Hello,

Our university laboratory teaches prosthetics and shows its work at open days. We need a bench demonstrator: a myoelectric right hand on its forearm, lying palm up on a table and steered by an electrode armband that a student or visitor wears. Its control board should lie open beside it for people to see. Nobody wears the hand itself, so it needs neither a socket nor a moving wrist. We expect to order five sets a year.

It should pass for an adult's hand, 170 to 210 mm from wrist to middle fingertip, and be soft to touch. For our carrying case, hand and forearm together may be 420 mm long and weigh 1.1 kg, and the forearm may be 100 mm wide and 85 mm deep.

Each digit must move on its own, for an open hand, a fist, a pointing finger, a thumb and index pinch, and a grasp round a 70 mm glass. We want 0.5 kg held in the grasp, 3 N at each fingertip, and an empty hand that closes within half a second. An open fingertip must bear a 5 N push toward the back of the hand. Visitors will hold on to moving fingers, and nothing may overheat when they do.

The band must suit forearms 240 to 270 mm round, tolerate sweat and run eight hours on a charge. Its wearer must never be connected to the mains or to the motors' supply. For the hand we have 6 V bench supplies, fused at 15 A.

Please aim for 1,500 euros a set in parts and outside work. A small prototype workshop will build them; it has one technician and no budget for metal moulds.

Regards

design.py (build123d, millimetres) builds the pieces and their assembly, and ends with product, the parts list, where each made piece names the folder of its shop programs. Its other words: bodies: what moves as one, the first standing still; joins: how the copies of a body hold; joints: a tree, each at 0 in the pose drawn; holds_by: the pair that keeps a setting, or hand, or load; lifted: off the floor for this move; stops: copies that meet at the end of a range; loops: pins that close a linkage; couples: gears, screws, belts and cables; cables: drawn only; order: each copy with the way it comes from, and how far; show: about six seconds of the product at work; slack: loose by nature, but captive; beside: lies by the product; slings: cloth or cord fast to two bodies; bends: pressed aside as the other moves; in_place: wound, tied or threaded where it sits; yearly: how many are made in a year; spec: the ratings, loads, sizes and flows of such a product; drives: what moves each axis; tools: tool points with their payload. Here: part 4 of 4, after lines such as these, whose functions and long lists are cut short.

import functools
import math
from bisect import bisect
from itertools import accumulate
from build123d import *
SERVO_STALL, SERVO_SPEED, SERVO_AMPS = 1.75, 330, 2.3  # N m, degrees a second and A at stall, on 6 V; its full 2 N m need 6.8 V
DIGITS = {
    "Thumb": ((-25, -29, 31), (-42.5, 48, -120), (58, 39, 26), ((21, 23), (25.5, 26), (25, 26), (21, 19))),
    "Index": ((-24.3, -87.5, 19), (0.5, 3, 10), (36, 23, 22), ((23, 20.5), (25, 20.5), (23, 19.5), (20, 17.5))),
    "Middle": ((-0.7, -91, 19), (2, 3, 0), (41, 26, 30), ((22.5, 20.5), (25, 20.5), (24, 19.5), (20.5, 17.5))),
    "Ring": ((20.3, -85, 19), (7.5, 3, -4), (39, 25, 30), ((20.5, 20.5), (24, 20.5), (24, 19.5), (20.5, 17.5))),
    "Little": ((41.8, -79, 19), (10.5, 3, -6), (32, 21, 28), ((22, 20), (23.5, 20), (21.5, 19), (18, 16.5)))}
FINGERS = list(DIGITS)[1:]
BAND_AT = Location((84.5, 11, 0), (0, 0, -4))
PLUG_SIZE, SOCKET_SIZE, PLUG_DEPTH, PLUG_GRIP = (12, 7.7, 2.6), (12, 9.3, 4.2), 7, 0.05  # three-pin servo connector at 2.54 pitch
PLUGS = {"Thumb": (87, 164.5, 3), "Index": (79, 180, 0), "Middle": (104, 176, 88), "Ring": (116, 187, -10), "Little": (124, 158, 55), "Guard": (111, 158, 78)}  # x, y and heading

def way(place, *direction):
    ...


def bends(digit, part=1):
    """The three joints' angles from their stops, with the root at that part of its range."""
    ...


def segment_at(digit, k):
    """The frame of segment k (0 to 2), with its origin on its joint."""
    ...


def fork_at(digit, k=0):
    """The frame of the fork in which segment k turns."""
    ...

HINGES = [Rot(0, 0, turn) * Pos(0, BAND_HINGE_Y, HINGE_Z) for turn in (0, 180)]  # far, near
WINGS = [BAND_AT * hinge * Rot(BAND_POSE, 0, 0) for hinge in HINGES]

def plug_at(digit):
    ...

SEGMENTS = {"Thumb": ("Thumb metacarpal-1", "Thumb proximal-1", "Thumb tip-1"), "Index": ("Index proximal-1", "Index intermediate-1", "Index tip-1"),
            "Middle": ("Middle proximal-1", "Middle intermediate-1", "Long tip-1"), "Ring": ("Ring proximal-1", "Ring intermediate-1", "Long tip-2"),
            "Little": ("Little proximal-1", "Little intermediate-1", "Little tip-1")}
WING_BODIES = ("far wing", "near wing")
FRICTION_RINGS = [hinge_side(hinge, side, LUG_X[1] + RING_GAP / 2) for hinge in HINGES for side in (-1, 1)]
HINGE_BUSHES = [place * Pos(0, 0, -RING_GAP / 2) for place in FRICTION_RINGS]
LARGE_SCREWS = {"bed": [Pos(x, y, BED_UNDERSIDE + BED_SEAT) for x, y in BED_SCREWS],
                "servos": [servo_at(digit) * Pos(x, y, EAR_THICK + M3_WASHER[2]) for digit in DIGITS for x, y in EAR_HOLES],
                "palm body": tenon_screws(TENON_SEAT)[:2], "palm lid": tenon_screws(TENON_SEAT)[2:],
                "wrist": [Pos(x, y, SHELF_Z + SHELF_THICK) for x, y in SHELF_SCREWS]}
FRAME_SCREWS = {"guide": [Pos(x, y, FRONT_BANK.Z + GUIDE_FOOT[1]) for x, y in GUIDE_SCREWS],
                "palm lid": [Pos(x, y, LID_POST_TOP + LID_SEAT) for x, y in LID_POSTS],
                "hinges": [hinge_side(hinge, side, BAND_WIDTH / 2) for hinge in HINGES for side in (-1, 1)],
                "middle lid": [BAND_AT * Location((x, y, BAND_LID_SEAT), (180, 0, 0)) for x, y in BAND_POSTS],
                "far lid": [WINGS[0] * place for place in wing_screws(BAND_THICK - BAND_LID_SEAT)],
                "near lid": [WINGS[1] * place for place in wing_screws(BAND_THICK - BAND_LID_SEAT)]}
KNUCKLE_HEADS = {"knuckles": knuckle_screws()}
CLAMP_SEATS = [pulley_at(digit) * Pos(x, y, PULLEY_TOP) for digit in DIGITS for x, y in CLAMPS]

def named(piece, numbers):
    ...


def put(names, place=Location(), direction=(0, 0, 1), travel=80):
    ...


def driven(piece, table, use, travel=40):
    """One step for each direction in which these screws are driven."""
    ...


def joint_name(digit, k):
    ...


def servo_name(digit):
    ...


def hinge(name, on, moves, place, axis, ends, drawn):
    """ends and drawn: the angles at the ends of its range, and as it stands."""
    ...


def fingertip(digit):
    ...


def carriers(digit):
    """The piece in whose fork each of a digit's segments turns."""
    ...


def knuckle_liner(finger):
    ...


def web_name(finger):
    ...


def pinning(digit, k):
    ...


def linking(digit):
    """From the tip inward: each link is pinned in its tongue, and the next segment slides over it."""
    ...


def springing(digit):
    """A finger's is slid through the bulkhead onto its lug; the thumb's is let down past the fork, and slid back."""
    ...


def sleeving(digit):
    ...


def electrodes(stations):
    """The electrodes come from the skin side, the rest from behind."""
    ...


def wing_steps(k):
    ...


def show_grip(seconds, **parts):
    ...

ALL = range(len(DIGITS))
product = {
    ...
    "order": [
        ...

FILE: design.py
        put(["Servo bed-1"]), *driven("Large screw", LARGE_SCREWS, "bed"),
        *[step for n, digit in enumerate(DIGITS) for step in (
            {"group": servo_name(digit), "steps": [{"put": [f"Servo case-{n + 1}", f"Servo output-{n + 1}"]}, put([f"Protector-{n + 1}"], direction=(0, 0, -1), travel=10)]},
            put([f"@{servo_name(digit)}"]))],
        put(named("Ear washer", range(len(LARGE_SCREWS["servos"])))),
        *driven("Large screw", LARGE_SCREWS, "servos"), {"put": ["Cable tie-1"], "in_place": "tied"},
        {"group": "guide", "steps": [{"put": ["Front guide-1"]}, put(named("Liner", ALL), direction=(0, 1, 0), travel=15)]},
        put(["@guide"]), *driven("Frame screw", FRAME_SCREWS, "guide"),
        {"group": "hand", "steps": [
            {"put": ["Palm body-1"]}, *[springing(digit) for digit in (*FINGERS, "Thumb")],
            {"group": "Thumb", "steps": [*linking("Thumb"), sleeving("Thumb")]}, put(["@Thumb"], segment_at("Thumb", 0), (0, 1, 0), 40), pinning("Thumb", 0),
            *[step for finger in FINGERS for step in (
                {"group": finger, "steps": [*linking(finger), put(carriers(finger)[:1], fork_at(finger), (0, -1, 0), 25), pinning(finger, 0),
                                            put([knuckle_liner(finger)], fork_at(finger), (0, -1, 0), 10), sleeving(finger), put([web_name(finger)], fork_at(finger), (0, 0, -1), 10)]},
                put([f"@{finger}"], fork_at(finger), travel=40))],
            *driven("Knuckle screw", KNUCKLE_HEADS, "knuckles"),
            {"group": "wrist", "steps": [{"put": ["Wrist block-1"]}, put(named("Liner", [len(DIGITS) + n for n in ALL]), direction=(0, 1, 0), travel=30)]},
            put(["@wrist"], direction=(0, 1, 0), travel=30), *driven("Large screw", LARGE_SCREWS, "palm body"),
            put(["Palm lid-1"]), *driven("Large screw", LARGE_SCREWS, "palm lid"), *driven("Frame screw", FRAME_SCREWS, "palm lid")]},
        # the cords' eyes go round their pins as these are pressed in, and over the pulleys' posts last, when the hand is screwed to the lower shell
        put(["@hand"]), *driven("Large screw", LARGE_SCREWS, "wrist"),
        put(named("Servo horn", ALL)), put(named("Horn screw", ALL)), put(named("Pulley", ALL)), put(named("Clamp screw", range(len(CLAMP_SEATS)))),
        put(["Upper shell-1"]), put(named("Shell screw", range(4))),
        {"put": ["Palm cover-1"], "in_place": "opened"},
        {"group": "armband", "steps": [
            {"put": ["Band middle-1"]}, *electrodes((0, 1)),
            *[put([f"Wire sleeve-{k + 1}"], BAND_AT * hinge, (0, 1, 0), 10) for k, hinge in enumerate(HINGES)],
            *[put([f"Friction ring-{n + 1}"], place, travel=10) for n, place in enumerate(FRICTION_RINGS)],
            *[step for k, wing in enumerate(WING_BODIES) for step in ({"group": wing, "steps": wing_steps(k)}, put([f"@{wing}"], WINGS[k], (0, 1, 0), 20))],
            *[put([f"Hinge bush-{n + 1}"], place, travel=10) for n, place in enumerate(HINGE_BUSHES)],
            *driven("Frame screw", FRAME_SCREWS, "hinges"),
            put(["Band board-1"], direction=(0, 0, -1), travel=20), put(["Middle lid-1"], direction=(0, 0, -1), travel=20),
            *driven("Frame screw", FRAME_SCREWS, "middle lid"), {"put": ["Strap-1"], "in_place": "threaded"}]},
        put(["Band plug-1"]), put(["@armband"]), put(["Charge plug-1"]), put(["Tag-1"]),
        put(["Control board-1"]), put(["Power plug-1", "Power pin-1", "Power pin-2"]), put(["Clip boot-1", "Clip jaws-1"]),
        *[step for n, lead in enumerate(PLUGS) for step in (
            {"group": f"{lead} lead", "steps": [{"put": [f"Harness socket-{n + 1}"]}, put([f"Servo plug-{n + 1}"], plug_at(lead), (-1, 0, 0), PLUG_DEPTH + 1)]},
            put([f"@{lead} lead"]))]],
    "show": [show_grip(1.1, Thumb=0, Index=0.6, Middle=0.8, Ring=0.8, Little=0.8), show_grip(0.7, Thumb=0, Middle=0.8, Ring=0.8, Little=0.8), show_grip(0.8),
             show_grip(1, Thumb=0.52, Index=0.355), show_grip(0.7, Thumb=0), show_grip(1, Thumb=0.3, Index=0.35, Middle=0.42, Ring=0.42, Little=0.42), show_grip(0.8)],
    "beside": ["Band middle-1", "Control board-1"],
    "spec": {"grams": 900,
             "volts": 6,
             "work": [{"drive": servo_name(digit), "by": "motor", "out": joint_name(digit, 0), "travel": bends(digit)[0], "newtons": 550, "rated": round(1000 * SERVO_STALL / 3)}
                      for digit in DIGITS],
             "loads": [{"on": SEGMENTS[digit][2], "newtons": 5, "way": list(way(segment_at(digit, 2), 0, 0, -1)), "at": list(fingertip(digit))} for digit in DIGITS]},
}
